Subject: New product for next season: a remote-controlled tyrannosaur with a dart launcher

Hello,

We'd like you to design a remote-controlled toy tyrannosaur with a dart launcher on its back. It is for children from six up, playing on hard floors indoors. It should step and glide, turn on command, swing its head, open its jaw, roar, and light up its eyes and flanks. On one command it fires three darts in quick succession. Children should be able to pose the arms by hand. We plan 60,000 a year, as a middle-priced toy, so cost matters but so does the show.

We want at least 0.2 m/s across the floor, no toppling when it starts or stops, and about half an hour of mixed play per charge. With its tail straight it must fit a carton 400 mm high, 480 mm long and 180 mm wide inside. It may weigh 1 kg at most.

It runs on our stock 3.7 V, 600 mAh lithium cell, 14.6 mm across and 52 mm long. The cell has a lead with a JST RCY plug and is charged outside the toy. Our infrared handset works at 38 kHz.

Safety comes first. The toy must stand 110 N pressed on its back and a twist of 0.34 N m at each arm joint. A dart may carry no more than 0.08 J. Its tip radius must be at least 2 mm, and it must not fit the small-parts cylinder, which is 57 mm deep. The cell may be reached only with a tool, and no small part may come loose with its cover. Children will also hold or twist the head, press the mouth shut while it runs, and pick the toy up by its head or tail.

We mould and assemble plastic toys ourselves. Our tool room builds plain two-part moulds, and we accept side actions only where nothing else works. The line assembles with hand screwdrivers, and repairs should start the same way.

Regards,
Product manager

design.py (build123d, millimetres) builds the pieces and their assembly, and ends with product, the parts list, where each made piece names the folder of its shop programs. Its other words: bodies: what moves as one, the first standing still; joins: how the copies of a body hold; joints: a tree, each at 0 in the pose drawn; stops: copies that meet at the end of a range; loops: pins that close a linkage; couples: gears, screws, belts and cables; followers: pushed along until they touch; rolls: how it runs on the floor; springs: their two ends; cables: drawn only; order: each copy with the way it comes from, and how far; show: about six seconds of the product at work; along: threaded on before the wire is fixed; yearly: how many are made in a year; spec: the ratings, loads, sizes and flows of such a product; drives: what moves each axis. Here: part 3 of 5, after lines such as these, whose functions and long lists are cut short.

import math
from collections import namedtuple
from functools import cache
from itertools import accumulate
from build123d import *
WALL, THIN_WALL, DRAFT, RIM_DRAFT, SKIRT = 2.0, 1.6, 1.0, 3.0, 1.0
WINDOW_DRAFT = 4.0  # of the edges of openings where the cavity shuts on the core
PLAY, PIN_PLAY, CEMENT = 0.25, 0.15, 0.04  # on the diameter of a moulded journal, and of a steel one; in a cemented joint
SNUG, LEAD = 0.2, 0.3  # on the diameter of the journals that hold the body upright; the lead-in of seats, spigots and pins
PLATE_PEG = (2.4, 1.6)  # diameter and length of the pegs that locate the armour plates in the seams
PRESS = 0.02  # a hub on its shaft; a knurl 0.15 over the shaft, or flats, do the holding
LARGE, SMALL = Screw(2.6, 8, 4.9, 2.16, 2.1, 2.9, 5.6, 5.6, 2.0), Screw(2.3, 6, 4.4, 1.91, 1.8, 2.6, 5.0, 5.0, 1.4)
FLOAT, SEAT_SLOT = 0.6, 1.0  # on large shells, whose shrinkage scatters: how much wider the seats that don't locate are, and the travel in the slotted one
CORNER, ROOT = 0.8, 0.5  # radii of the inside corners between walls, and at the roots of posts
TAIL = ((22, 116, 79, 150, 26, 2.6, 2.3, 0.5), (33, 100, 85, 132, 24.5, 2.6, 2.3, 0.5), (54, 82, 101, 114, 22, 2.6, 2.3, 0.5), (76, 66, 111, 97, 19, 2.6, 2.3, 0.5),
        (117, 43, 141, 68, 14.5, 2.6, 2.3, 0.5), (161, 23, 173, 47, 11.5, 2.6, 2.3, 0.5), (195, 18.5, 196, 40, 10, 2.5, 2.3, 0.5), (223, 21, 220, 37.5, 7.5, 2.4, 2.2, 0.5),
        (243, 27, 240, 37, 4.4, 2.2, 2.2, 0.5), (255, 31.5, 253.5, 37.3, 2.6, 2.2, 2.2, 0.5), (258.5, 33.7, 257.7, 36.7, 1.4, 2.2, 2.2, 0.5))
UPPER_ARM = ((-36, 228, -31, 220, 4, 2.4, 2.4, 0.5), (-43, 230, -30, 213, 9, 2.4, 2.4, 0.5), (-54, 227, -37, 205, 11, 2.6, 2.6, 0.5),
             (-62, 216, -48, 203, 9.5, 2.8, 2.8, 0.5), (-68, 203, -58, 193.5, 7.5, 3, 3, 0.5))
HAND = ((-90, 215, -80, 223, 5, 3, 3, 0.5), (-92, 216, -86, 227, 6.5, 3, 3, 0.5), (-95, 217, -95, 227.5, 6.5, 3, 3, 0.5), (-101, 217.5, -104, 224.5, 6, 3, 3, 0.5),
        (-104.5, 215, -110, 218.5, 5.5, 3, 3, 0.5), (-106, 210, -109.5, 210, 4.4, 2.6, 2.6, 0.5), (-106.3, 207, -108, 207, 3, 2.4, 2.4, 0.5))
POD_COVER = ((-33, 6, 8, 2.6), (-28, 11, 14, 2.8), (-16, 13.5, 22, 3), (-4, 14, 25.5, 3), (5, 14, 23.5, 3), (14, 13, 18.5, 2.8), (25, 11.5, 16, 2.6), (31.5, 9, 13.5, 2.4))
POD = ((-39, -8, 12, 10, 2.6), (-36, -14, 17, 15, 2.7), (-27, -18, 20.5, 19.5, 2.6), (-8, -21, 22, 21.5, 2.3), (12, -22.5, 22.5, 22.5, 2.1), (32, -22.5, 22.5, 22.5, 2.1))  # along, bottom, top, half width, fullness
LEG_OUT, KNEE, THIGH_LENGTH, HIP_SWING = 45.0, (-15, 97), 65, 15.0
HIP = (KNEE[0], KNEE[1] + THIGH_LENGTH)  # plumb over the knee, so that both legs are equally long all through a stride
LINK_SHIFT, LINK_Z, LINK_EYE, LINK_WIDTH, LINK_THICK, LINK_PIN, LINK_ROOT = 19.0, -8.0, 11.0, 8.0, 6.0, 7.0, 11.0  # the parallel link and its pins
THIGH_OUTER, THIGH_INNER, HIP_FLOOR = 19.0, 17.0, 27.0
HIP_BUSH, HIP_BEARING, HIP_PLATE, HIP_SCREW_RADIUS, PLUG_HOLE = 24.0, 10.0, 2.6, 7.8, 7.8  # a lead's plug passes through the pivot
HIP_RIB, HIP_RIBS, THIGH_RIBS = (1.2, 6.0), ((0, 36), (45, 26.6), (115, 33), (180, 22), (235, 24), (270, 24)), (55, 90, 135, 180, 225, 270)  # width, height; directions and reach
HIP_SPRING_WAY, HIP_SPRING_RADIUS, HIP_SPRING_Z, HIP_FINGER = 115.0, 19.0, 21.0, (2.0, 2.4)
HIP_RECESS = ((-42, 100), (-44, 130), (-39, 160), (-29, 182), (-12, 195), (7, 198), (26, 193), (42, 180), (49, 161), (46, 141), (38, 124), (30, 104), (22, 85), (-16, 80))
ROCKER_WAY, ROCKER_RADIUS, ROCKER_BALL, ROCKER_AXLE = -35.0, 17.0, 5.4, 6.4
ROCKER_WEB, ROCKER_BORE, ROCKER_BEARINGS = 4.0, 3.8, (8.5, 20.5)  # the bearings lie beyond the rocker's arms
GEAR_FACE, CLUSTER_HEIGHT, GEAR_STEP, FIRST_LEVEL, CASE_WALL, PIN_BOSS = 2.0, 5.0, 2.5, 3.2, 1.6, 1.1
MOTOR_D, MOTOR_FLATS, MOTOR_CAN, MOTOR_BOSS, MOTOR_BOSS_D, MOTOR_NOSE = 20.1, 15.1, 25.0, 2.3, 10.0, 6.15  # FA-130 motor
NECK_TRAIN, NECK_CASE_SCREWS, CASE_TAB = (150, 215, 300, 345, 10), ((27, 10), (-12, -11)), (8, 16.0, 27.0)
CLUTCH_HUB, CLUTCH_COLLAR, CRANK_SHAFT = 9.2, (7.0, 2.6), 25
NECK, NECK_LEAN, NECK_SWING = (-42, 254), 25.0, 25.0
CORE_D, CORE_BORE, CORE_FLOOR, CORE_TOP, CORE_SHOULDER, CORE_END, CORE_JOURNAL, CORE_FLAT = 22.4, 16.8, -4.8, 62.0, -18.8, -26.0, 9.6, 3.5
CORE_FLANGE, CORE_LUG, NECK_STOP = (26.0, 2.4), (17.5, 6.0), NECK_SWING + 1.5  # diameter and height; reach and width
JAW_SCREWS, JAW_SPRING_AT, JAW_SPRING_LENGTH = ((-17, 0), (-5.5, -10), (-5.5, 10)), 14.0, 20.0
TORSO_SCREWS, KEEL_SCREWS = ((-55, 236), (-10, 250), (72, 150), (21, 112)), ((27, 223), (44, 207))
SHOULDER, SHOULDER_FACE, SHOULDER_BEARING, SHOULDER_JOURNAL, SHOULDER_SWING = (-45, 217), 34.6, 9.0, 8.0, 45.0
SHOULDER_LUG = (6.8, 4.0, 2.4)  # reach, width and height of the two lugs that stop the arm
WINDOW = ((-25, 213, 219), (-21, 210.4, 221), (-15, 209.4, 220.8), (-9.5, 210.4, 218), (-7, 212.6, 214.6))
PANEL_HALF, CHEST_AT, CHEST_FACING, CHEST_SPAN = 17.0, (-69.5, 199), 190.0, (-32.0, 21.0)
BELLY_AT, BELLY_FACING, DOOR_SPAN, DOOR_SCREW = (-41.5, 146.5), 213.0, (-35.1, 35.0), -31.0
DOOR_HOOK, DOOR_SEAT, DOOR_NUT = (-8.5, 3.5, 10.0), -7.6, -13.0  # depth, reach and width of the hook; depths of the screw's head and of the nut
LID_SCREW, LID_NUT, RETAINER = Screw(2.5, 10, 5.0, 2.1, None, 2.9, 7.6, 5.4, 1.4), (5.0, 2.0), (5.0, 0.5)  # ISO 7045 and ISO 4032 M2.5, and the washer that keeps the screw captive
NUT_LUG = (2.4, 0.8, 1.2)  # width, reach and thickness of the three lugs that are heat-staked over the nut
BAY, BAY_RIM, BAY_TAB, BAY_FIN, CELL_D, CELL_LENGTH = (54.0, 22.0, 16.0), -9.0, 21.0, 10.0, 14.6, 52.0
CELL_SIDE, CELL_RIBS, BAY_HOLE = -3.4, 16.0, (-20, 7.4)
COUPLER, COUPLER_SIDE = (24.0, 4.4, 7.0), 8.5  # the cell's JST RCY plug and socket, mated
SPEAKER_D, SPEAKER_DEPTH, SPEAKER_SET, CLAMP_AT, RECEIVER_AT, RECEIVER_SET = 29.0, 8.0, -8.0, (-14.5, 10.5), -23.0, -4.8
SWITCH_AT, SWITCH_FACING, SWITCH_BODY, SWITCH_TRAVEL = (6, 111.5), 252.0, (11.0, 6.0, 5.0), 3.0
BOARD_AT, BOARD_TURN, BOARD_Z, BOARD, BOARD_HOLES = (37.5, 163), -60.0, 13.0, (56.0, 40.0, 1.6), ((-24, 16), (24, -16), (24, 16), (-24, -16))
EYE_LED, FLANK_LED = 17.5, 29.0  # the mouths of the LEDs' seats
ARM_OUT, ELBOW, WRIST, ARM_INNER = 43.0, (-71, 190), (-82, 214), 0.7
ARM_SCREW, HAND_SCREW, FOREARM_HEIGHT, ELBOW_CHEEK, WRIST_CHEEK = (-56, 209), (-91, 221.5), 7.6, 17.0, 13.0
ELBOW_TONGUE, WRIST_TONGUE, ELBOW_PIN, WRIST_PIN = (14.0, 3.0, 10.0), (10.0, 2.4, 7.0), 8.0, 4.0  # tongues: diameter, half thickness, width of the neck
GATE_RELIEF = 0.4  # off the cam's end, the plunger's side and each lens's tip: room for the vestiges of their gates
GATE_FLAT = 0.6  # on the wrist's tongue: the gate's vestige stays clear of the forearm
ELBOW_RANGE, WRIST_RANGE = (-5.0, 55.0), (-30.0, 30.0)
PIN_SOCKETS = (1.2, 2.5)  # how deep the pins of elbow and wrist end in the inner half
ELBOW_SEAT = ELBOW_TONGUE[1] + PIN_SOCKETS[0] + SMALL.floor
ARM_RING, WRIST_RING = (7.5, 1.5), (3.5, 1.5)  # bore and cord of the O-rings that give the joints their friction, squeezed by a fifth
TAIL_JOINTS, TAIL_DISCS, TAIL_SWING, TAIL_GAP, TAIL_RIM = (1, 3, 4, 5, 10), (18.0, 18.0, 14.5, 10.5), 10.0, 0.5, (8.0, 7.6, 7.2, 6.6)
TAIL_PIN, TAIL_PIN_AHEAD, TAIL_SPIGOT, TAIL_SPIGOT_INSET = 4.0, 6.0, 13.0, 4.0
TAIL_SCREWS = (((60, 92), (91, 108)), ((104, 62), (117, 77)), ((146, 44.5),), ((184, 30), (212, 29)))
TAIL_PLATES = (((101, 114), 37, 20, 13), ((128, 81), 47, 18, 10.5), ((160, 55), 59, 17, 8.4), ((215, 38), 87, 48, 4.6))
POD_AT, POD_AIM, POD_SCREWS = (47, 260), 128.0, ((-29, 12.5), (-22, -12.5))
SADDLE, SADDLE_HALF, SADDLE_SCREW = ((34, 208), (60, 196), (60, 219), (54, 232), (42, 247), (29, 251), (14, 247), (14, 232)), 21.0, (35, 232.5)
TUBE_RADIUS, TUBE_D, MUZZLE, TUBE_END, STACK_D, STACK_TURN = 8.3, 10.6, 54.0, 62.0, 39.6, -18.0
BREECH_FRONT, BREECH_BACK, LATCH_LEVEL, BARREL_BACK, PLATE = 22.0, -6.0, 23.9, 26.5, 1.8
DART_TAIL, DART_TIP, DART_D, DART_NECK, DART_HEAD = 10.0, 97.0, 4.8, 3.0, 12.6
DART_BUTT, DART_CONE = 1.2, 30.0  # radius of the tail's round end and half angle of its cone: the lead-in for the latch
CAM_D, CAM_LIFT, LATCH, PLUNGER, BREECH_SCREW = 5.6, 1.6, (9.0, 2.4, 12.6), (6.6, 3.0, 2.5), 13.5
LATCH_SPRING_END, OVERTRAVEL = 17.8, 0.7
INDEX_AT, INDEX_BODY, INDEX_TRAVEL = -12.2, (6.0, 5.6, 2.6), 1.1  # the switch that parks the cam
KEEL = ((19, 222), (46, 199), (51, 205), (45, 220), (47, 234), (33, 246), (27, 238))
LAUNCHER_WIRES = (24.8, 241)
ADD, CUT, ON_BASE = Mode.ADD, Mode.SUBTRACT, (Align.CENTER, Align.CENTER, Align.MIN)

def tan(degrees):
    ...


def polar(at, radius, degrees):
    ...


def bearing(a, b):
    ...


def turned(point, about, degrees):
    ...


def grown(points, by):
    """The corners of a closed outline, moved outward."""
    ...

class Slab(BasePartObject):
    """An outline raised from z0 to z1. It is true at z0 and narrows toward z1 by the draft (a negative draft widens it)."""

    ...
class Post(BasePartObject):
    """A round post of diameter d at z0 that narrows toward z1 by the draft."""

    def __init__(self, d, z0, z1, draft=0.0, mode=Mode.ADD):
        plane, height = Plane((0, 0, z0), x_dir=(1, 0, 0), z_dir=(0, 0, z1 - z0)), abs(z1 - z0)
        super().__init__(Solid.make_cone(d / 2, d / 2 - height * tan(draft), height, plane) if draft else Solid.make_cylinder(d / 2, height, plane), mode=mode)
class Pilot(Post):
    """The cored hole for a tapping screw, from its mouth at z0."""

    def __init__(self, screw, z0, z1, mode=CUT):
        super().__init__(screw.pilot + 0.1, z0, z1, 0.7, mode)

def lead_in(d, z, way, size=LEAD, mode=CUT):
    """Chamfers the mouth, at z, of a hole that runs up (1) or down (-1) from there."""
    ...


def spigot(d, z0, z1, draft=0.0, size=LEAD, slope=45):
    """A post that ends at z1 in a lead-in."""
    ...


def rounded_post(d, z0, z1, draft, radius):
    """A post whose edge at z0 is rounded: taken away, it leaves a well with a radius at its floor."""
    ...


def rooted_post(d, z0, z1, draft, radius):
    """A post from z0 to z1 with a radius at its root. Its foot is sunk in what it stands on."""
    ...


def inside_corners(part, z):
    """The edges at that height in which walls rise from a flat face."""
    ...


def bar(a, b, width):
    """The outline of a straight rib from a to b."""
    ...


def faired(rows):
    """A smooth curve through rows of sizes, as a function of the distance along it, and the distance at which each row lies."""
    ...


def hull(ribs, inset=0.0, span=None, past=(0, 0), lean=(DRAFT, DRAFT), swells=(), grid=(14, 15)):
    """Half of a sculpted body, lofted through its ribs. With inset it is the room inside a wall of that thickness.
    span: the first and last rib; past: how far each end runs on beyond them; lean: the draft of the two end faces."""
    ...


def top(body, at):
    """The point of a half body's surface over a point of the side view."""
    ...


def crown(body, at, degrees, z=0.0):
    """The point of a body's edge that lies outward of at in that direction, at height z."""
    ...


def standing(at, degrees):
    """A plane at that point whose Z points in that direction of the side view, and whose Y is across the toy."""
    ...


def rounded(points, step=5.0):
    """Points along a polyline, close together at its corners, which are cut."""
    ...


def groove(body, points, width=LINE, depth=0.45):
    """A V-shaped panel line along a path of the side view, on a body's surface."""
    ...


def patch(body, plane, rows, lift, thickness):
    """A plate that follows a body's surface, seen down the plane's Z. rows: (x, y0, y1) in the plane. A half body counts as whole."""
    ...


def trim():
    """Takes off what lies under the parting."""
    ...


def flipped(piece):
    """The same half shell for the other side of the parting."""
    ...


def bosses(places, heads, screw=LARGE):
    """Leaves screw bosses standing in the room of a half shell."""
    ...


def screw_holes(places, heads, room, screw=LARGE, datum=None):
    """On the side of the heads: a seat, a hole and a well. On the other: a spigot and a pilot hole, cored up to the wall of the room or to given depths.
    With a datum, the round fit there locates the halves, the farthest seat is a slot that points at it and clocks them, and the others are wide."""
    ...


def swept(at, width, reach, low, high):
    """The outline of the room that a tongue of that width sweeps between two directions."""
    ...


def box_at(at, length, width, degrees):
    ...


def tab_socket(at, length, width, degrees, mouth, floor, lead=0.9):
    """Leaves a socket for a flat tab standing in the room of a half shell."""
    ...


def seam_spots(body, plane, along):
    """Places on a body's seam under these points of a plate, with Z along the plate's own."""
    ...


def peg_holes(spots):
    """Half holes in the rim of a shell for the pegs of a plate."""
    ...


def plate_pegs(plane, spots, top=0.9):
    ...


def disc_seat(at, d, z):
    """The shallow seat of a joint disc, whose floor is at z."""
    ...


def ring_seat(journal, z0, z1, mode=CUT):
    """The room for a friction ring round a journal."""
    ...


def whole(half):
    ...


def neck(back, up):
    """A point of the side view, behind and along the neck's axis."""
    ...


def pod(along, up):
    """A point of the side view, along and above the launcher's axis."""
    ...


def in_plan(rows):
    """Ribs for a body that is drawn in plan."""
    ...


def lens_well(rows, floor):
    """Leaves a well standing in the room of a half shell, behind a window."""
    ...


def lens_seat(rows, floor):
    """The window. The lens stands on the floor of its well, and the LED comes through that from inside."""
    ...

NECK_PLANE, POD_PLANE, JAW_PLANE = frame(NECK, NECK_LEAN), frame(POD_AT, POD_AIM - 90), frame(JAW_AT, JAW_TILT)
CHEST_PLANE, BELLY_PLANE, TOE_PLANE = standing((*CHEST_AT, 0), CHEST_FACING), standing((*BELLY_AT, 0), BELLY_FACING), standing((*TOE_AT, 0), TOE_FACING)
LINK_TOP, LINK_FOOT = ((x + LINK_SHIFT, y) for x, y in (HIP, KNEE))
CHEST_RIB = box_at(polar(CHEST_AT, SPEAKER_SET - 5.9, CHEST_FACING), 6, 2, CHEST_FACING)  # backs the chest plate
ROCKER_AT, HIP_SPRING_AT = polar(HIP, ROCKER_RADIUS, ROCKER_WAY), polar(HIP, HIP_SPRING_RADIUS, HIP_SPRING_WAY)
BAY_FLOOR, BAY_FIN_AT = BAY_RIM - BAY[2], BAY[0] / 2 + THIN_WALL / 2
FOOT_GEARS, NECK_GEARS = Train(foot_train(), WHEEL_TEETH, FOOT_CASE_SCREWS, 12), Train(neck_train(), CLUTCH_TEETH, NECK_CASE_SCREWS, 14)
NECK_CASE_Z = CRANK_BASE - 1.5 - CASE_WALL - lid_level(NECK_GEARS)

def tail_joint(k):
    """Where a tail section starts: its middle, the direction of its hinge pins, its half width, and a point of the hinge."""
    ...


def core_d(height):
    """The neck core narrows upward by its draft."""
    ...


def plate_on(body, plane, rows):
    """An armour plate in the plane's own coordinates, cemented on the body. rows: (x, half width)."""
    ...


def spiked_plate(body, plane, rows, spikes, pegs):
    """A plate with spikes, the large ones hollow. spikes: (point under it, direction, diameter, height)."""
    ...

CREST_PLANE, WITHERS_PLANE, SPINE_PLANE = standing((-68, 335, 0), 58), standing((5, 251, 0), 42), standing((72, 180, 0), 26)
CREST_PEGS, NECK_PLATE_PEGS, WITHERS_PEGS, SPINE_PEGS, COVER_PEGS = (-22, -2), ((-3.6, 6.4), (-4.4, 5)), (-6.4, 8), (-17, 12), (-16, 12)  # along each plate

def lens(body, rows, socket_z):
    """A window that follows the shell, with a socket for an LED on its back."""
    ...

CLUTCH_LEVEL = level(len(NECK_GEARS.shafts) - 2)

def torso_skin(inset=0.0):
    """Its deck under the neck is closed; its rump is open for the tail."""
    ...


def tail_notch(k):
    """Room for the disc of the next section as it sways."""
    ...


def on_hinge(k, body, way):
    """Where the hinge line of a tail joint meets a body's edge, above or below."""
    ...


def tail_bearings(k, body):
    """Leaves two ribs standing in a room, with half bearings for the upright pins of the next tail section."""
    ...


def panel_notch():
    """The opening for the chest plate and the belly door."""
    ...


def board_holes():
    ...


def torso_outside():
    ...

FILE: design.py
@cache
def torso_room():
    """The room inside either half, with the bearings, ribs and sockets that both have left standing."""
    body, up = torso_skin(WALL), tail_joint(0)[1]
    with BuildPart() as coring:  # of the switch's seat and the tail's bearings
        Slab(box_at(SWITCH_AT, SWITCH_BODY[0] - 2, SWITCH_BODY[2] - 0.4, SWITCH_FACING + 90), 0, 30, DRAFT)
        for way in (up, up + 180):
            Slab(box_at(polar(tuple(on_hinge(0, tail_spigot(0), way)), 6.4, way), 6, 2.8, way), 0, 30, 0.7)
        add(body, mode=Mode.INTERSECT)
    with BuildPart() as room:
        add(body)
        Slab([list(HIP_RECESS)], HIP_FLOOR - WALL, 46, -6, WALL, mode=CUT)
        with BuildPart(mode=CUT):
            add(rooted_post(HIP_BUSH + 3.8, HIP_FLOOR - WALL, HIP_FLOOR - HIP_BEARING, 0.7, CORNER).moved(Pos(HIP)))
            ribs = HIP_FLOOR - WALL - HIP_RIB[1]  # they carry the hip's bearing and the link's pin into the shell
            for way, reach in HIP_RIBS:
                Slab(bar(polar(HIP, HIP_BUSH / 2 + 1, way), polar(HIP, reach, way), HIP_RIB[0]), ribs, HIP_FLOOR, -0.6)
            Slab(box_at(LINK_TOP, HIP_RIB[0] + 0.2, 42, 0), ribs - 0.2, HIP_FLOOR, -0.6)
            with Locations(LINK_TOP):
                Post(LINK_ROOT - 0.4, ribs - 0.4, HIP_FLOOR, -0.7)
            trough = lambda length, width: box_at(HIP_SPRING_AT, length, width, HIP_SPRING_WAY + 90)  # of the hip spring; the connector's fingers pass through its ends
            Slab(trough(HIP_SPRING.fitted + 3, HIP_SPRING.outer + 4), HIP_FLOOR - HIP_BEARING + 0.3, HIP_FLOOR, -0.6)
            Slab(trough(HIP_SPRING.fitted - 0.06, HIP_SPRING.outer + 0.2), HIP_SPRING_Z + HIP_SPRING.outer / 2 + 0.1, HIP_FLOOR - HIP_BEARING, -0.6, mode=CUT)
            Slab(trough(HIP_SPRING.fitted + 5, HIP_FINGER[0] + 1.8), HIP_FLOOR - WALL - 0.2, HIP_FLOOR - HIP_BEARING, -0.6, mode=CUT)
        lens_well(WINDOW, FLANK_LED)
        with BuildPart(mode=CUT):
            with Locations(SHOULDER):
                Post(SHOULDER_JOURNAL + 5.6, SHOULDER_FACE - SHOULDER_BEARING, 40, -DRAFT)
                Post(2 * SHOULDER_LUG[0] + 4, SHOULDER_FACE - SHOULDER_LUG[2] - WALL, 40, -DRAFT)
            Slab(box_at(neck(0, CORE_SHOULDER - 1.2), 17, 1.9, NECK_LEAN), -2, 45, -0.7)  # lower bearing of the neck core
            Slab(box_at(neck(-6.9, CORE_END - 1.25), 6.8, 1.9, NECK_LEAN), -2, 45, -0.7)  # keeps the lever on it
            corner = turned((CORE_LUG[0], CORE_LUG[1] / 2), (0, 0), NECK_STOP)
            for way in (1, -1):  # stops of the head
                Slab(box_at(neck(way * corner[0], CORE_FLOOR + 1.6), 4, 4, NECK_LEAN), corner[1], 45, -0.7)
            Slab(CHEST_RIB, PANEL_HALF + 0.5, 45, -0.7, 0.3)
        tab_socket(neck(CASE_TAB[0], NECK_CASE_Z + CASE_WALL / 2), CASE_TAB[1], CASE_WALL, NECK_LEAN, CASE_TAB[2] - 3, CASE_TAB[2] + 0.1)
        for way in (1, -1):
            tab_socket(tuple(BELLY_PLANE.from_local_coords((way * BAY_FIN_AT, 0, BAY_FLOOR - THIN_WALL + BAY_FIN / 2)))[:2], BAY_FIN, THIN_WALL, BELLY_FACING, PANEL_HALF + 0.3, BAY_TAB + 0.1)
        with BuildPart(mode=CUT):
            Slab(box_at(tuple(BELLY_PLANE.from_local_coords((DOOR_SPAN[1] + 3, 0, DOOR_HOOK[0] + 2.6)))[:2], 5, 5, BELLY_FACING), 0, 30, -0.7)  # ledge for the door's hook
            for along in ROCKER_BEARINGS:
                Slab(box_at(polar(ROCKER_AT, along, ROCKER_WAY), 18, 1.8, ROCKER_WAY + 90), -2, 30, -0.7)
            Slab(box_at(SWITCH_AT, SWITCH_BODY[0] + 2.8, SWITCH_BODY[2] + 2.8, SWITCH_FACING + 90), -2, 30, -DRAFT)
        Slab(box_at(SWITCH_AT, SWITCH_BODY[0] + 0.1, SWITCH_BODY[2] + 0.1, SWITCH_FACING + 90), SWITCH_BODY[1] / 2 + 0.05, -3, -DRAFT)
        tail_bearings(0, body)
        add(coring.part)
    return room.part


@cache
def torso_blank():
    """Either half with its openings and bores, before it is hollowed."""
    middle, up, _, _ = tail_joint(0)
    with BuildPart() as torso:
        add(torso_outside())
        Slab(box_at(polar(middle, 10 - TAIL_GAP, up - 90), 20, 90, up - 90), 0, 40, -TAIL_RIM[0], mode=CUT)
        tail_notch(0)
        Slab(panel_notch(), PANEL_HALF + CEMENT, -2, -0.7, mode=CUT)
        lens_seat(WINDOW, FLANK_LED)
        peg_holes(seam_spots(torso_skin(), WITHERS_PLANE, WITHERS_PEGS) + seam_spots(torso_skin(), SPINE_PLANE, SPINE_PEGS))
        with BuildPart(mode=CUT):
            Slab(KEEL, WALL + 0.05, -2, 0, 0.1)
            Slab(box_at(SWITCH_AT, 6.4, 16, SWITCH_FACING + 90), 1.7, -2, 0)  # for the switch's knob and lugs
            Slab(box_at(LAUNCHER_WIRES, 3.2, 24, -40), 1.6, -2, 0)
        trim()
        with BuildPart(mode=CUT):
            with Locations(NECK_PLANE):
                Post(core_d(0) + PLAY, -4, 2)
                Post(CORE_JOURNAL + PLAY, CORE_SHOULDER - 4, CORE_SHOULDER + 2)
            with Locations(standing((*ROCKER_AT, 0), ROCKER_WAY)):
                Post(ROCKER_AXLE + PLAY, ROCKER_BEARINGS[0] - 2, ROCKER_BEARINGS[1] + 2)
            with Locations(HIP):
                Post(HIP_BUSH + SNUG, HIP_FLOOR - HIP_BEARING - 0.15, 30, 0.7)
                lead_in(HIP_BUSH + SNUG, HIP_FLOOR - HIP_BEARING, 1, 0.5, ADD)
            with Locations(SHOULDER):
                Post(SHOULDER_JOURNAL - 0.1, 20.5, 40, -0.7)
                ring_seat(SHOULDER_JOURNAL - 0.2, 20, SHOULDER_FACE - SHOULDER_BEARING + 2, ADD)
                lead_in(SHOULDER_JOURNAL - 0.2 + 1.6 * ARM_RING[1], SHOULDER_FACE - SHOULDER_BEARING, 1, mode=ADD)
            with Locations(LINK_TOP):
                Post(LINK_ROOT - 4.6, LEG_OUT + LINK_Z - LINK_THICK / 2 - 3, 15, -0.7)
                Post(2.6, LEG_OUT + LINK_Z + 4, 25, -0.7)
    return torso.part

@cache
def torso_half(heads):
    with BuildPart() as room:
        add(torso_room())
        bosses((*TORSO_SCREWS, *KEEL_SCREWS), heads)
        with Locations(*KEEL_SCREWS):  # the pod's keel lies between these bosses
            Post(14, -3, WALL + 0.05)
        if not heads:
            with BuildPart(mode=CUT):
                with Locations(*board_holes()):
                    Post(SMALL.boss, BOARD_Z, 40, -DRAFT)
                back, out = NECK_GEARS.shafts[0]  # a rib under the neck's motor keeps it in its cradle
                Slab(box_at(neck(back, NECK_CASE_Z - MOTOR_CAN - 1.05), 9, 1.8, NECK_LEAN), MOTOR_BOSS_D / 2 + 0.2 - out, 45, -0.7)
    with BuildPart() as torso:
        add(torso_blank())
        add(room.part, mode=CUT)
        Slab(CHEST_RIB, SPEAKER_D / 2 - 1.7, PANEL_HALF + 1, -0.7)
        screw_holes(TORSO_SCREWS, heads, torso_skin(WALL), datum=TORSO_SCREWS[1])
        with BuildPart(mode=CUT):
            with Locations(*KEEL_SCREWS):
                if heads:
                    Post(LARGE.clear + FLOAT / 2, 0, 8)
                    Post(LARGE.well, WALL + 1.5, 50, -DRAFT)
                else:
                    Pilot(LARGE, WALL, 15, ADD)
            if not heads:
                with Locations(*board_holes()):
                    Pilot(SMALL, BOARD_Z - 0.1, BOARD_Z + 8, ADD)
    return torso.part


def make_torso_left():
    return torso_half(False)


def make_torso_right():
    return flipped(torso_half(True))


@cache
def make_left_flank_window():
    return lens(torso_skin(), WINDOW, FLANK_LED)


def make_right_flank_window():
    return flipped(make_left_flank_window())


def panel(plane, span, half, lift=0.0):
    """All that lies behind a part of the torso's front wall, in the plane's own coordinates."""
    return patch(torso_skin(), plane, [(x, -half, half) for x in span], lift, -28).moved(plane.location.inverse())


def make_chest_plate():
    with BuildPart() as room:  # with the seats of the speaker and the receiver
        add(panel(CHEST_PLANE, (CHEST_SPAN[0] - 1, CHEST_SPAN[1] + 1), PANEL_HALF + 1, -WALL - 0.2))
        Post(SPEAKER_D + 2.6, SPEAKER_SET - 2.5, 5, -DRAFT, mode=CUT)
        Post(SPEAKER_D + 0.2, SPEAKER_SET, SPEAKER_SET - 3, -DRAFT)
        with Locations(CLAMP_AT):
            Post(SMALL.boss, SPEAKER_SET - SPEAKER_DEPTH, 5, -DRAFT, mode=CUT)
        Slab(box_at((RECEIVER_AT, 0), 10, 9, 0), RECEIVER_SET - 3, 12, -DRAFT, mode=CUT)
    with BuildPart() as cone_room:
        add(panel(CHEST_PLANE, (-15, 15), 15, -WALL - 0.2))
        Post(SPEAKER_D - 2, SPEAKER_SET - 1, 6, DRAFT, mode=Mode.INTERSECT)
    with BuildPart() as chest:
        add(panel(CHEST_PLANE, CHEST_SPAN, PANEL_HALF))
        add(room.part, mode=CUT)
        add(cone_room.part, mode=CUT)
        Slab(box_at((RECEIVER_AT, 0), 7 + 2 * CEMENT, 6 + 2 * CEMENT, 0), RECEIVER_SET, RECEIVER_SET - 4, 0, mode=CUT)
        with Locations(CLAMP_AT):
            Pilot(SMALL, SPEAKER_SET - SPEAKER_DEPTH - 0.1, -7)
        with BuildSketch(Plane.XY.offset(-6)):
            Circle(0.7)
            for radius, count in ((3.6, 6), (7, 10), (10.4, 14)):  # sound holes
                with PolarLocations(radius, count):
                    Circle(0.7)
            with Locations((RECEIVER_AT, 0)):
                SlotOverall(6.4, 3.2)
        extrude(amount=16, mode=CUT)
    return chest.part


def make_speaker_clamp():
    reach = math.hypot(*CLAMP_AT)
    with BuildPart() as clamp:
        with BuildSketch():
            with Locations((reach / 2 - 2, 0)):
                SlotCenterToCenter(reach + 4, 7)
            with Locations((reach, 0)):
                Circle(SMALL.clear / 2, mode=CUT)
        extrude(amount=CASE_WALL)
    return clamp.part


CELL_AT = BAY_FLOOR + CELL_D / 2
COUPLER_AT = BAY_FLOOR + CELL_D - COUPLER[2] / 2


def make_belly_door():
    """Its hook goes under the torso's wall, and one captive screw shuts it."""
    depth, reach, width = DOOR_HOOK
    with BuildPart() as room:
        add(panel(BELLY_PLANE, (DOOR_SPAN[0] - 1, DOOR_SPAN[1] + 1), PANEL_HALF + 1, -WALL - 0.2))
        with Locations((DOOR_SCREW, 0)):
            Post(LID_SCREW.boss, BAY_RIM, 5, -0.7, mode=CUT)
        with GridLocations(CELL_RIBS, 1, 2, 1):  # ribs that keep the cell and its plug down
            Slab(box_at((0, 0), 1.2, BAY[1] - 1, 0), BAY_FLOOR + CELL_D + 0.1, 9, -0.7, mode=CUT)
        Slab(box_at((BAY_FIN_AT, 0), 1.2, BAY[1] - 6, 0), BAY_RIM, 5, -0.7, mode=CUT)  # rests on the bay's rim
        Slab(box_at((DOOR_SPAN[1], 0), 2 * WALL, width, 0), depth - 0.5, 5, -WINDOW_DRAFT, mode=CUT)
    with BuildPart() as door:
        add(panel(BELLY_PLANE, DOOR_SPAN, PANEL_HALF - 0.2))
        add(room.part, mode=CUT)
        Slab(bar((DOOR_SPAN[1] - WALL + 0.1, 0), (DOOR_SPAN[1] + reach, 0), width - 0.2), depth, depth - WALL, 0)
        with Locations((DOOR_SCREW, 0)):
            Post(LID_SCREW.clear, BAY_RIM - 1, 0, mode=CUT)
            Post(LID_SCREW.well, DOOR_SEAT, 9, -0.7, mode=CUT)
    return door.part


def cell_bay(staked):
    """Its end walls run on into fins, which stand edgewise in sockets of the torso and take any push on the door.
    Three ledges in the nut's pocket are staked down into lugs behind the nut, which take the screwdriver's push."""
    length, width, _ = BAY
    (lug_width, reach, thick), flat, nut_back = NUT_LUG, LID_NUT[0] / 2, DOOR_NUT - LID_NUT[1]
    under, shelf, beside = BAY_FLOOR - THIN_WALL, COUPLER_AT - COUPLER[2] / 2, CELL_SIDE + CELL_D / 2 + 0.1
    with BuildPart() as pocket:
        Slab(box_at((0, 0), length, width, 0), BAY_FLOOR, BAY_RIM + 1, -0.7)
        fillet(pocket.edges().filter_by(lambda edge: edge.center().Z < BAY_RIM), CORNER)
    with BuildPart() as bay:
        Slab(box_at((0, 0), length, width, 0), under, BAY_RIM, 0.7, THIN_WALL + 0.3)
        with Locations((DOOR_SCREW, 0)):
            Post(LID_SCREW.boss + 1.4, under, BAY_RIM, 0.7)
        for way in (1, -1):
            Slab(box_at((way * BAY_FIN_AT, 0), THIN_WALL, 2 * BAY_TAB, 0), under, under + BAY_FIN, 0.5)
        add(pocket.part, mode=CUT)
        for way in (1, -1):  # ribs beside the cell, which also cradle its plug and socket within a finger's reach
            for x, height in ((CELL_RIBS / 2, shelf + 4), (COUPLER[0] / 2 + 0.75, shelf + 1.6)):
                Slab(bar((way * x, beside), (way * x, width / 2 + 0.5), 1.4), BAY_FLOOR - 0.5, height, 0.6)
        Slab(box_at((0, COUPLER_SIDE + 0.1), CELL_RIBS + 4, COUPLER[1] + 0.4, 0), shelf, BAY_RIM, -0.7, mode=CUT)
        Slab(box_at(BAY_HOLE, 10.4, 5, 0), under - 1, BAY_FLOOR + 1, 0, mode=CUT)  # passes the lead's plug
        with Locations((DOOR_SCREW, 0)):
            Post(LID_SCREW.clear, DOOR_NUT - 1, BAY_RIM, mode=CUT)
            Post(RETAINER[0] + 0.3, BAY_RIM - 1.4, BAY_RIM + 1, mode=CUT)
        Slab([polar((DOOR_SCREW, 0), (LID_NUT[0] - 0.06) / math.sqrt(3), 30 + 60 * k) for k in range(6)], DOOR_NUT, under - 1, -0.5, mode=CUT)
        with Locations((DOOR_SCREW, 0)), PolarLocations(flat, 3, 60):
            if staked:
                Slab(box_at((0, 0), 2 * reach, lug_width, 0), nut_back, nut_back - thick, 0)
            Slab(box_at((0, 0), 2 * reach, lug_width, 0), nut_back - (thick if staked else 2 * thick), under - 1, -0.6, mode=CUT)
    return bay.part


def make_cell_bay():
    return cell_bay(True)


def left_part(plate):
    """The plates on the back part on the torso's seam, so that it can be unscrewed."""
    with BuildPart() as half:
        add(plate)
        split(bisect_by=Plane((0, 0.1, -2), z_dir=(0, 1, -tan(0.7))), keep=Keep.TOP)
    return half.part


def right_part(left):
    with BuildPart() as half:
        add(left.mirror(Plane.XZ))
    return half.part


@cache
def make_withers_plate_left():
    return left_part(spiked_plate(torso_skin(), WITHERS_PLANE, ((-9, 11), (-4, 15.5), (4, 14.5), (11, 9)), (((1, 248), 41, 12, 11),), WITHERS_PEGS))


def make_withers_plate_right():
    return right_part(make_withers_plate_left())


@cache
def make_spine_strip_left():
    return left_part(spiked_plate(torso_skin(), SPINE_PLANE, ((-24, 9), (-14, 15), (5, 16), (18, 14)), (((61, 191), 36, 6, 4), ((68, 179), 28, 5.5, 3.5), ((73, 168), 22, 5, 3)), SPINE_PEGS))


def make_spine_strip_right():
    return right_part(make_spine_strip_left())


# ---------------------------------------------------------------- arms

@cache
def upper_arm_half(inner):
    ribs = tuple((*rib[:4], max(rib[4] * ARM_INNER, min(rib[4], 6.4)), *rib[5:]) for rib in UPPER_ARM) if inner else UPPER_ARM
    skin, body, face = hull(ribs, grid=(12, 13)), hull(ribs, THIN_WALL, past=(-3, -THIN_WALL), grid=(12, 13)), ARM_OUT - SHOULDER_FACE
    with BuildPart() as room:
        add(body)
        bosses((ARM_SCREW,), inner, SMALL)
    with BuildPart() as arm:
        add(skin)
        if not inner:
            add([groove(skin, rounded(line)) for line in ([(-54, 220.5), (-50, 224.5), (-45, 224)], [(-58.5, 205.5), (-55, 213), (-47, 219), (-38, 219.5)], [(-52, 210), (-45, 208.5), (-37, 213.5)])], mode=CUT)
        Slab(bar(ELBOW, polar(ELBOW, 13, bearing(ELBOW, SHOULDER)), ELBOW_TONGUE[2]), -1.2, ELBOW_TONGUE[1], 0)
        with Locations(ELBOW):
            Post(ELBOW_TONGUE[0], -1.2, ELBOW_TONGUE[1])
            Post(ELBOW_PIN + PLAY, -2, 5, mode=CUT)
            ring_seat(ELBOW_PIN, -2, 1)
        if inner:
            with Locations(SHOULDER):
                Post(2 * SHOULDER_LUG[0] + 1.6, 1, face - 0.1, DRAFT)
                spigot(SHOULDER_JOURNAL, face - 0.1, face + SHOULDER_BEARING + 0.2, 0.7, 0.5, 35)
            Slab(box_at(SHOULDER, 2 * SHOULDER_LUG[0], SHOULDER_LUG[1], 0), face - 0.5, face + SHOULDER_LUG[2], 0)
        add(room.part, mode=CUT)
        trim()
        if inner:
            with Locations(SHOULDER):
                Pilot(SMALL, face + SHOULDER_BEARING + 0.3, face + 1)
        screw_holes((ARM_SCREW,), inner, (0,), SMALL)
    return arm.part


def make_left_upper_arm_outer():
    return upper_arm_half(False)


def make_left_upper_arm_inner():
    return flipped(upper_arm_half(True))


def make_right_upper_arm_outer():
    return flipped(upper_arm_half(False))


def make_right_upper_arm_inner():
    return upper_arm_half(True)


def make_shoulder_flange():
    """Screwed hard on to the arm's journal. It clears the torso's bearing, so the joint can't work the screw loose."""
    with BuildPart() as flange:
        Post(SHOULDER_JOURNAL + 4, 0, CASE_WALL)
        Post(SMALL.clear, -1, 3, mode=CUT)
    return flange.part


@cache
def forearm_half(inner):
    way, length = bearing(ELBOW, WRIST), math.dist(ELBOW, WRIST)
    at = lambda along, out: polar(polar(ELBOW, along, way), out, way + 90)
    outline = [[at(0, 7.4), at(7, 9), at(15, 6.8), at(length, 5)], [at(length, -5), at(14, -5), at(0, -6)]]
    cheeks = ((ELBOW, ELBOW_CHEEK, ELBOW_TONGUE, FOREARM_HEIGHT), (WRIST, WRIST_CHEEK, WRIST_TONGUE, FOREARM_HEIGHT - 0.8))
    with BuildPart() as room:
        Slab(outline, -2, FOREARM_HEIGHT - 3, DRAFT, -1.5)
        sweeps = [bearing(ELBOW, SHOULDER) - end for end in ELBOW_RANGE[::-1]], [bearing(WRIST, HAND_SCREW) + end for end in WRIST_RANGE]
        for (centre, cheek, (_, thick, width), _), sweep in zip(cheeks, sweeps):  # open where the tongues swing; the ends of each opening are its stops
            Slab(swept(centre, width, 12, *sweep), thick + PLAY / 2, -2, 0)
            with Locations(centre):
                Post(cheek - 2.4, -2, thick + PLAY / 2)
    with BuildPart() as arm:
        Slab(outline, 0, FOREARM_HEIGHT - 1.4, 4)
        fillet(arm.faces().sort_by(Axis.Z)[-1].edges().filter_by(GeomType.BSPLINE).sort_by(SortBy.LENGTH)[-2:], 2)
        for centre, cheek, _, height in cheeks:
            with Locations(centre):
                Post(cheek, 0, height - 0.8, 2)
                Post(cheek - 0.9, height - 0.8, height, 40)
        add(room.part, mode=CUT)
        # Each pin is whole on the outer half. Its cone opens the ring, and it ends in a socket of the inner half: screwed at the elbow, pressed at the wrist
        for centre, pin, tongue, depth, fit in ((ELBOW, ELBOW_PIN, ELBOW_TONGUE[1], PIN_SOCKETS[0], 0.1), (WRIST, WRIST_PIN, WRIST_TONGUE[1], PIN_SOCKETS[1], -0.05)):
            with Locations(centre):
                if inner:
                    Post(pin + 2.6, tongue + PLAY / 2, FOREARM_HEIGHT - 2.5, -5)
                    Post(pin + fit, 0, tongue + depth, 0.6, mode=CUT)
                    lead_in(pin + fit - 0.05, tongue + PLAY / 2, 1)
                else:
                    Post(root := pin + 2 * tongue * tan(0.6), tongue, FOREARM_HEIGHT - 2.5, -5)
                    spigot(root, tongue, -tongue - depth, 0.6, 0.6, 35)
        if inner:
            Slab(box_at(WRIST, 6.5, 1.1, 60), FOREARM_HEIGHT - 1.3, FOREARM_HEIGHT, -10, mode=CUT)
        else:
            disc_seat(ELBOW, 13, FOREARM_HEIGHT - 0.4)
            disc_seat(WRIST, 10.5, FOREARM_HEIGHT - 1.2)
        with Locations(ELBOW):
            if inner:
                Post(SMALL.clear, 0, FOREARM_HEIGHT, mode=CUT)
                Post(SMALL.well, ELBOW_SEAT, FOREARM_HEIGHT + 1, -DRAFT, mode=CUT)
            else:
                Pilot(SMALL, SMALL.floor - ELBOW_SEAT - 0.1, FOREARM_HEIGHT - 2.5)
    return arm.part


def make_left_forearm_outer():
    return forearm_half(False)


def make_left_forearm_inner():
    return flipped(forearm_half(True))


def make_right_forearm_outer():
    return flipped(forearm_half(False))


def make_right_forearm_inner():
    return forearm_half(True)


@cache
def hand_half(inner):
    """Each half carries one of the two fingers."""
    with BuildPart() as hand:
        add(hull(HAND, grid=(16, 11)))
        with Locations(WRIST):
            Post(WRIST_CHEEK + 0.6, -2, 9, -DRAFT, mode=CUT)
        Slab(bar(WRIST, polar(WRIST, 8.4, bearing(WRIST, HAND_SCREW)), WRIST_TONGUE[2]), -1.2, WRIST_TONGUE[1], 0)
        with Locations(WRIST):
            Post(WRIST_TONGUE[0], -1.2, WRIST_TONGUE[1])
            Post(WRIST_PIN + PLAY, -2, 5, mode=CUT)
            ring_seat(WRIST_PIN, -2, 1)
            Slab(bar((WRIST_TONGUE[0] / 2 - GATE_FLAT, 0), (WRIST_TONGUE[0], 0), WRIST_TONGUE[0]), -2, 5, 0, mode=CUT)
        Slab(((-97, 200), (-97, 232), (-115, 232), (-115, 200)), 1.5, -2, 0, mode=CUT)
        trim()
        screw_holes((HAND_SCREW,), inner, (0,), SMALL)
    return hand.part


def make_left_hand_outer():
    return hand_half(False)


def make_left_hand_inner():
    return flipped(hand_half(True))


def make_right_hand_outer():
    return flipped(hand_half(False))


def make_right_hand_inner():
    return hand_half(True)


def joint_disc(d, slotted=True):
    with BuildPart() as disc:
        Post(d, 0, 1.5)
        chamfer(disc.edges().sort_by(Axis.Z)[-1], 0.6)
        if slotted:
            Post(0.64 * d, 1.4, 2.2, 35)
            Slab(box_at((0, 0), 0.5 * d, 1.0, 0), 1.7, 2.4, -10, mode=CUT)
    return disc.part


def make_ankle_disc():
    return joint_disc(16, False)


def make_large_disc():
    return joint_disc(18)


def make_middle_disc():
    return joint_disc(14.5)


def make_elbow_disc():
    return joint_disc(13)


def make_small_disc():
    return joint_disc(10.5)


# ---------------------------------------------------------------- tail

def tail_skin(k, inset=0.0):
    last = k == len(TAIL_DISCS) - 1
    past = (-inset, -20 if last else 1.5) if inset else (0, 0 if last else -TAIL_GAP)
    return hull(TAIL, inset, TAIL_JOINTS[k:k + 2], past, (DRAFT, DRAFT if last else TAIL_RIM[k + 1]), grid=(18 if last else 8, 15))


def tail_spigot(k, wall=0.0):
    """The narrower front of a section, which sways inside the one before it."""
    row, marks = faired(TAIL)
    ribs = [row(marks[TAIL_JOINTS[k]] + s) for s in (-TAIL_SPIGOT, -TAIL_SPIGOT / 2, 1)]
    ribs = tuple((*polar(r[:2], 1.2, bearing(r[:2], r[2:4])), *polar(r[2:4], -1.2, bearing(r[:2], r[2:4])), *r[4:]) for r in ribs)
    return hull(ribs, TAIL_SPIGOT_INSET + wall, past=(wall, wall * 2), grid=(5, 15))


@cache
def tail_room(k):
    (middle, _, half, _), body = tail_joint(k), tail_skin(k, THIN_WALL + 0.2)
    with BuildPart() as room:
        add(body)
        add(tail_spigot(k, THIN_WALL))
        with Locations(middle):
            Post(TAIL_DISCS[k] - 1.6, -2, half - 1.6, DRAFT)
        if k < len(TAIL_DISCS) - 1:
            tail_bearings(k + 1, body)
    return room.part


@cache
def tail_blank(k):
    """Either half of a section with its pins and seats, before it is hollowed."""
    middle, up, half, _ = tail_joint(k)
    with BuildPart() as section:
        add(tail_skin(k))
        add(tail_spigot(k))
        with Locations(middle):
            Post(TAIL_DISCS[k] + 2.4, half - 8, half + 0.6, DRAFT)
        disc_seat(middle, TAIL_DISCS[k], half + 0.1)
        if k < len(TAIL_DISCS) - 1:
            tail_notch(k + 1)
        with BuildPart():  # pins with shoulders
            with Locations(*(standing(on_hinge(k, tail_spigot(k), way), way).location * Rot(Z=-90) for way in (up, up + 180))):
                Post(TAIL_PIN + 1.4, -1.2, 0.75)
                Post(TAIL_PIN, 0, 3.1)
        peg_holes(tail_pegs(k))
        trim()
    return section.part


@cache
def tail_half(k, heads):
    screw = LARGE if k < 2 else SMALL
    with BuildPart() as room:
        add(tail_room(k))
        bosses(TAIL_SCREWS[k], heads, screw)
    with BuildPart() as section:
        add(tail_blank(k))
        add(room.part, mode=CUT)
        screw_holes(TAIL_SCREWS[k], heads, tail_skin(k, THIN_WALL + 0.2), screw)
    return section.part


def make_tail_root_left():
    return tail_half(0, False)


def make_tail_root_right():
    return flipped(tail_half(0, True))


def make_tail_second_left():
    return tail_half(1, False)


def make_tail_second_right():
    return flipped(tail_half(1, True))


def make_tail_third_left():
    return tail_half(2, False)


def make_tail_third_right():
    return flipped(tail_half(2, True))


def make_tail_tip_left():
    return tail_half(3, False)


def make_tail_tip_right():
    return flipped(tail_half(3, True))


def tail_plate_plane(k):
    at, way, *_ = TAIL_PLATES[k]
    return standing(crown(tail_skin(k), at, way), way)


def tail_pegs(k):
    return seam_spots(tail_skin(k), tail_plate_plane(k), (-0.2 * TAIL_PLATES[k][2], 0.25 * TAIL_PLATES[k][2]))


def tail_plate(k):
    """A plate with a fin, cemented over the seam of a tail section."""
    _, _, length, half = TAIL_PLATES[k]
    rows = ((-0.5, 0.5), (-0.35, 0.75), (0.25, 1.25), (0.5, 0.6)) if k == 3 else ((-0.5, 0.55), (-0.38, 0.95), (0.2, 1), (0.5, 0.6))
    with BuildPart() as plate:
        add(plate_on(tail_skin(k), tail_plate_plane(k), [(x * length, y * half) for x, y in rows]))
        Slab(box_at((0, 0), 0.66 * length, 4.6, 0), 0.9 if k == 3 else 0.6, 4.6, 20)
        plate_pegs(tail_plate_plane(k), tail_pegs(k))
    return plate.part


def make_tail_root_plate():
    return tail_plate(0)


def make_tail_second_plate():
    return tail_plate(1)


def make_tail_third_plate():
    return tail_plate(2)


def make_tail_tip_plate():
    return tail_plate(3)


# ---------------------------------------------------------------- launcher

TUBES = [polar((0, 0), TUBE_RADIUS, way) for way in (0, 120, 240)]
BREECH_SCREWS = [polar((0, 0), BREECH_SCREW, way) for way in (60, 300)]
STACK_PEGS = [polar((0, 0), 15.5, way) for way in (60, 300)]
COLLAR_BACK, COLLAR_WAIST = BARREL_BACK + PLATE, 44.2
GEARMOTOR, GEARMOTOR_FACE = (12.0, 10.0, 24.0), BREECH_BACK - PLATE  # N20 size


def pod_skin(inset=0.0):
    ribs = tuple((*pod(s, low), *pod(s, high), half, full, full, 0.5) for s, low, high, half, full in POD)
    return hull(ribs, inset, past=(-1.6 * inset, -inset) if inset > 0 else (-inset, -inset), grid=(14, 15))


@cache
def pod_blank():
    """Either half with its badge, its keel and the seat of the breech, before it is hollowed."""
    skin, badge = pod_skin(), pod(0, 0)
    with BuildPart() as shell:
        add(skin)
        add([groove(skin, rounded([pod(*p) for p in line])) for line in (
            [(24, -15), (24, -2), (19, 3), (19, 9), (24, 13)], [(17, 13), (4, 16), (-20, 14), (-29, 8)], [(-8, 4), (-13, 7), (-26, 5)], [(-10, -5), (-15, -7), (-21, -9), (-27, -5)])], mode=CUT)
        with Locations(badge):
            Post(15, 19, 22.9, 12)
            Post(8, 22, 23.6, 30)
        with Locations(pod(8, -3)):
            Post(6.5, 19.5, 22.7, 12)
        Slab(KEEL, -1.2, WALL, 0)
        Slab(box_at(LAUNCHER_WIRES, 3.2, 24, -40), 1.6, -2, 0, mode=CUT)
        peg_holes(seam_spots(skin, POD_COVER_PLANE, COVER_PEGS))
        trim()
        with Locations(POD_PLANE):
            Post(STACK_D - 1.6, POD[-1][0] - 4, POD[-1][0] + 2, mode=CUT)
            Post(STACK_D + 0.15, BREECH_FRONT - 0.05, COLLAR_BACK + 1.45, mode=CUT)
            lead_in(STACK_D - 1.6, COLLAR_BACK + 1.45, 1)  # clears the radius at the collar's flange
            Post(STACK_D - 5, BREECH_FRONT - 4, BREECH_FRONT + 1, mode=CUT)
        with Locations(*KEEL_SCREWS):
            Post(LARGE.clear, -1, 4, mode=CUT)
        with Locations(SADDLE_SCREW):
            Post(SMALL.boss + 0.2, -1, 4, mode=CUT)
    return shell.part


@cache
def pod_half(heads):
    body, screws = pod_skin(WALL), [pod(*at) for at in POD_SCREWS]
    with BuildPart() as room:
        add(body)
        bosses(screws, heads, SMALL)
        Slab(box_at(pod(BREECH_FRONT - 1.05, 0), 50, 1.8, POD_AIM + 90), -2, 30, -0.7, mode=CUT)  # rib behind the breech
        Slab(box_at(pod(GEARMOTOR_FACE - 14, 0), 8, 1.6, POD_AIM + 90), GEARMOTOR[1] / 2 + 0.05, 30, -0.7, mode=CUT)
        Slab(box_at(pod(GEARMOTOR_FACE - GEARMOTOR[2] - 0.95, 0), 6, 1.6, POD_AIM + 90), 2.5, 30, -0.7, mode=CUT)
    with BuildPart() as shell:
        add(pod_blank())
        add(room.part, mode=CUT)
        screw_holes(screws, heads, body, SMALL)
    return shell.part


def make_pod_left():
    return pod_half(False)


def make_pod_right():
    return flipped(pod_half(True))


@cache
def saddle_half(heads):
    """It fills the angle between the back and the pod, and is screwed through the pod's keel."""
    with BuildPart() as room:
        with BuildSketch(Plane.XY.offset(-2)):
            Polygon(*grown(SADDLE, -WALL), align=None)
            fillet(vertices(), 4)
        extrude(amount=SADDLE_HALF - WALL + 2, taper=2)
        fillet(room.faces().sort_by(Axis.Z)[-1].edges(), 1.5)
        with Locations(SADDLE_SCREW):
            Post(SMALL.well + 2.4 if heads else SMALL.boss, WALL + 0.05 if heads else -2, 30, -0.7, mode=CUT)
    with BuildPart() as saddle:
        with BuildSketch(Plane.XY.offset(-1.5)):
            Polygon(*SADDLE, align=None)
            fillet(vertices(), 6)
        extrude(amount=SADDLE_HALF + 1.5, taper=2)
        fillet(saddle.faces().sort_by(Axis.Z)[-1].edges(), 3)
        with Locations((35, 241)):
            Post(9, SADDLE_HALF - 0.5, SADDLE_HALF + 0.8, 30)
        for k in range(3):
            Slab(box_at(polar((44, 236), 3 * k, -55), 4, 1.1, 35), SADDLE_HALF - 0.5, SADDLE_HALF + 1, -10, mode=CUT)
        Slab(bar((19, 244), (30, 243), 1.1), SADDLE_HALF - 0.5, SADDLE_HALF + 1, -10, mode=CUT)
        for line in (((50, 227.5), (54, 219), (54, 209), (52.9, 209), (52.9, 218.8), (49, 227)), *([] if heads else [bar((36.3, 235.6), (37.8, 227), 1.1)])):
            Slab(line, SADDLE_HALF - 0.5, SADDLE_HALF + 1, -10, mode=CUT)
        add(room.part, mode=CUT)
        add([torso_skin(-0.15), pod_skin(-0.15)], mode=CUT)
        trim()
        with Locations(SADDLE_SCREW):
            if heads:
                Post(SMALL.clear, 0, 6, mode=CUT)
                Post(SMALL.well, WALL + 1.25, 30, -0.7, mode=CUT)
            else:
                Post(SMALL.boss - 0.2, 0.5, -WALL - 0.05)
                Pilot(SMALL, -WALL - 0.1, 13)
    return saddle.part


def make_saddle_left():
    return saddle_half(False)


def make_saddle_right():
    return flipped(saddle_half(True))


POD_COVER_PLANE = standing((*pod(0, 10), 0), POD_AIM - 90)


def make_pod_cover():
    skin, room = hull(in_plan(POD_COVER), grid=(16, 15)), hull(in_plan(POD_COVER), THIN_WALL + 0.2, past=(-2.6, -2.2), grid=(16, 15))
    with BuildPart() as cover:
        add(skin)
        add([groove(skin, rounded([(x, way * y) for x, y in ((28, 5), (15, 6), (10, 7.6), (-4, 7.6), (-9, 6), (-22, 5.5))])) for way in (1, -1)], mode=CUT)
        add(room, mode=CUT)
        add([half.moved(POD_COVER_PLANE.location.inverse()) for half in whole(pod_skin(-CEMENT * 1.5))], mode=CUT)
        for x, spot in zip(COVER_PEGS, seam_spots(pod_skin(), POD_COVER_PLANE, COVER_PEGS)):
            tip = POD_COVER_PLANE.to_local_coords(spot.position).Z - PLATE_PEG[1]
            with Locations((x, 0)):
                Post(PLATE_PEG[0] - 0.1, tip, top(room, (x, 0)).Z + 0.8, -0.7)
    return cover.part


def make_muzzle_collar():
    r = STACK_D / 2
    with BuildPart() as collar:
        with BuildSketch(Plane.XZ):
            Polygon((r - 2.6, COLLAR_BACK), (r, COLLAR_BACK), (r, COLLAR_BACK + 1.4), (r - 0.9, COLLAR_BACK + 1.4), (r - 1.4, 45), (16.4, 47.5), (16.2, MUZZLE - 0.6), (15.6, MUZZLE),
                    (14.4, MUZZLE), (14.6, 46.5), (r - 3.1, COLLAR_WAIST), align=None)
        revolve(axis=Axis.Z)
        fillet(inside_corners(collar.part, COLLAR_BACK + 1.4), ROOT)
        fillet(collar.edges().filter_by_position(Axis.Z, COLLAR_WAIST, COLLAR_WAIST), 2 * CORNER)
    return collar.part


def make_barrel():
    """Three launch tubes in a cup."""
    with BuildPart() as barrel:
        Post(STACK_D, BARREL_BACK, COLLAR_BACK)
        add(rooted_post(29, COLLAR_BACK, MUZZLE - 0.5, 0.7, CORNER))
        add(rounded_post(25.2, COLLAR_BACK, MUZZLE, -0.7, CORNER), mode=CUT)
        with Locations(*TUBES):
            add(rooted_post(TUBE_D, COLLAR_BACK, TUBE_END, 0.7, ROOT))
            Post(DART_D + 0.8, BARREL_BACK - 1, TUBE_END + 1, -1.2, mode=CUT)
        with Locations(*STACK_PEGS):
            Post(2.5, BARREL_BACK - 1, COLLAR_BACK + CORNER + 0.2, mode=CUT)
    return barrel.part


def make_breech():
    """Three spring wells behind a plate, on whose front the latches slide."""
    face, (width, _, end) = BREECH_FRONT + PLATE, LATCH
    with BuildPart() as breech:
        Post(STACK_D, BREECH_FRONT, face, DRAFT)
        with BuildSketch(Plane.XY.offset(face)):
            with PolarLocations(0, 3):
                Polygon((6, -width / 2 - 1.5), (end + 2.9, -width / 2 - 1.5), (LATCH_SPRING_END + 1.5, -2.9), (LATCH_SPRING_END + 1.5, 2.9), (end + 2.9, width / 2 + 1.5), (6, width / 2 + 1.5),
                        (6, width / 2 + 0.15), (end + CAM_LIFT + 0.2, width / 2 + 0.15), (end + CAM_LIFT + 0.2, 1.3), (LATCH_SPRING_END, 1.3),
                        (LATCH_SPRING_END, -1.3), (end + CAM_LIFT + 0.2, -1.3), (end + CAM_LIFT + 0.2, -width / 2 - 0.15), (6, -width / 2 - 0.15), align=None)
        extrude(amount=BARREL_BACK - face)
        long, wide, _ = INDEX_BODY  # the index switch's pocket, open for its plunger in front and for its lead behind
        Slab(box_at((INDEX_AT, 0), long + 2.4, wide + 2.4, 0), face, BARREL_BACK, 0)
        Slab(box_at((INDEX_AT, 0), long + 0.1, wide + 0.1, 0), face, BARREL_BACK + 1, 0, mode=CUT)
        Slab(bar((INDEX_AT, 0), (-CAM_D, 0), 3), face, BARREL_BACK + 1, 0, mode=CUT)
        Slab(bar((INDEX_AT - long / 2 + 1, 0), (-STACK_D, 0), 2.2), BREECH_FRONT - 1, BARREL_BACK + 1, -0.7, mode=CUT)
        with Locations(*STACK_PEGS):
            spigot(2.4, face, COLLAR_BACK - 0.1, 0.7)
        with Locations(*BREECH_SCREWS):
            Post(SMALL.boss + 0.4, BREECH_FRONT, BREECH_BACK, 0.7)
            Pilot(SMALL, BREECH_BACK - 0.1, BREECH_BACK + 15)
        with Locations(*TUBES):
            Post(TUBE_D - 0.3, BREECH_FRONT, BREECH_BACK, 0.7)
            Post(PLUNGER[0] + PLAY, BREECH_FRONT, BREECH_BACK - 1, -0.7, mode=CUT)
            Post(DART_D + 0.4, BREECH_FRONT - 1, face + 1, mode=CUT)
        Post(CAM_D + PLAY, BREECH_FRONT - 1, face + 1, mode=CUT)
        lead_in(CAM_D + PLAY, face, -1)
    return breech.part

def make_breech_cap():
    """Seats the three springs and holds the gearmotor."""
    with BuildPart() as cap:
        with BuildSketch(Plane.XY.offset(GEARMOTOR_FACE)):
            Circle(14)
            with Locations(*BREECH_SCREWS):
                Circle(3.4)
                Circle(SMALL.clear / 2, mode=CUT)
        extrude(amount=PLATE)
        Slab(box_at((0, 0), GEARMOTOR[0] + 3, GEARMOTOR[1] + 3, -STACK_TURN), GEARMOTOR_FACE, GEARMOTOR_FACE - 8, 0.7)
        fillet(inside_corners(cap.part, GEARMOTOR_FACE), CORNER)
        Slab(box_at((0, 0), GEARMOTOR[0] + 0.06, GEARMOTOR[1] + 0.06, -STACK_TURN), GEARMOTOR_FACE, GEARMOTOR_FACE - 9, -0.7, mode=CUT)
        Post(4.2, GEARMOTOR_FACE, BREECH_BACK, mode=CUT)  # for the gearmotor's bush
        with Locations(*TUBES):
            add(rooted_post(4.2, BREECH_BACK, DART_TAIL - sum(PLUNGER[1:]) - OVERTRAVEL, 1.5, LEAD))
    return cap.part


def make_launcher_cam():
    """On the flat of the gearmotor's shaft. Its lobe trips the three latches in turn, and parks on the index switch."""
    with BuildPart() as cam:
        Post(CAM_D, LATCH_LEVEL, BREECH_BACK + 0.2, 0.6)
        with BuildSketch(Plane.XY.offset(LATCH_LEVEL)):
            with BuildLine():
                lobe = Spline(*(polar((0, 0), CAM_D / 2 + CAM_LIFT * math.cos(math.radians(1.8 * a)) ** 2, 180 + a) for a in range(-50, 51, 10)))
                ThreePointArc(lobe @ 1, (CAM_D / 2, 0), lobe @ 0)
            make_face()
        extrude(amount=LATCH[1] - GATE_RELIEF)
        with BuildSketch(Plane.XY.offset(BREECH_BACK)):
            Circle((3 - PRESS) / 2)
            with Locations((1.98, 0)):
                Rectangle(2, 4, mode=CUT)
        extrude(amount=9, taper=0, mode=CUT)
        Post(2.4, LATCH_LEVEL + LATCH[1] + 1, BREECH_BACK + 11, 0.7, mode=CUT)
    return cam.part


def make_dart_latch():
    """The outer edge of its window lies in the dart's neck. The cam pushes its nose outward."""
    width, thick, end = LATCH
    with BuildPart() as latch:
        with BuildSketch():
            Polygon((CAM_D / 2 + 0.5, -0.8), (4.2, -3.2), (5.2, -width / 2), (end, -width / 2), (end, width / 2), (5.2, width / 2), (4.2, 3.2), (CAM_D / 2 + 0.5, 0.8), align=None)
            with Locations((CAM_D / 2 + 1.02, 0)):
                Circle(1)
            inner, outer = TUBE_RADIUS - DART_D / 2 - CAM_LIFT - 0.1, TUBE_RADIUS + DART_NECK / 2 + 0.05
            Polygon((inner, -0.7), (inner + 0.8, -2), (inner + 2, -2.7), (outer, -2.7), (outer, 2.7), (inner + 2, 2.7), (inner + 0.8, 2), (inner, 0.7), align=None, mode=CUT)
        extrude(amount=thick)
    return latch.part


def make_plunger():
    with BuildPart() as plunger:
        Post(PLUNGER[0], 0, -PLUNGER[1])
        Post(4, -PLUNGER[1], -sum(PLUNGER[1:]), 5)
        Slab(bar((PLUNGER[0] / 2 - GATE_RELIEF, 0), (PLUNGER[0], 0), PLUNGER[0]), 1, -sum(PLUNGER[1:]), 0, mode=CUT)
    return plunger.part


def make_dart():
    """It lies along X, with a round-ended cone that opens the latch, a neck for it, and a round-tipped head with four tapered fins."""
    r, head, reach = DART_D / 2, DART_TIP - 23, DART_HEAD / 2 + 0.5
    butt = polar((DART_TAIL + DART_BUTT, 0), DART_BUTT, 90 + DART_CONE)
    with BuildPart() as dart:
        with BuildSketch():
            with BuildLine():
                edge = Spline((head - 1, 1), (head + 2, 4.6), (head + 8, DART_HEAD / 2), (DART_TIP - 6, 5.1), (DART_TIP - 1, 1))
                Polyline(edge @ 0, (head - 1, 0), (DART_TIP - 1, 0), edge @ 1)
            make_face()
        revolve(axis=Axis.X)
        with BuildSketch(Plane.YZ.offset(head - 2)):
            Polygon(*(turned(corner, (0, 0), way) for way in (0, 90, 180, 270) for corner in ((reach, -0.95), (reach, 0.95), (1.15, 1.15))), align=None)
        extrude(amount=DART_TIP - head + 2, mode=Mode.INTERSECT)
        with BuildSketch():
            with BuildLine():
                Line((DART_TIP, 0), (DART_TAIL, 0))
                RadiusArc((DART_TAIL, 0), butt, DART_BUTT)
                Polyline(butt, (butt[0] + (r - butt[1]) / tan(DART_CONE), r), (LATCH_LEVEL, r), (LATCH_LEVEL, DART_NECK / 2), (BARREL_BACK + OVERTRAVEL, DART_NECK / 2), (BARREL_BACK + 2, r), (head, r))
                ThreePointArc((head, r), (head + 9, 2.6), (DART_TIP - 2, 2))
                RadiusArc((DART_TIP - 2, 2), (DART_TIP, 0), 2)
            make_face()
        revolve(axis=Axis.X)
    return dart.part


# ---------------------------------------------------------------- springs, the board and bought parts

Spring = namedtuple("Spring", "wire outer coils free fitted")
DART_SPRING = Spring(0.45, 5.8, 13, 31.0, DART_TAIL - PLUNGER[1] - BREECH_BACK)
LATCH_SPRING = Spring(0.25, 2.4, 9, 7.6, LATCH_SPRING_END - LATCH[2])
JAW_SPRING = Spring(0.5, 6.2, 11, 27.0, JAW_SPRING_LENGTH)
CLUTCH_SPRING = Spring(0.7, 6.2, 4, 12.2, CLUTCH_LEVEL - CASE_WALL - 0.1 - CLUTCH_COLLAR[1])
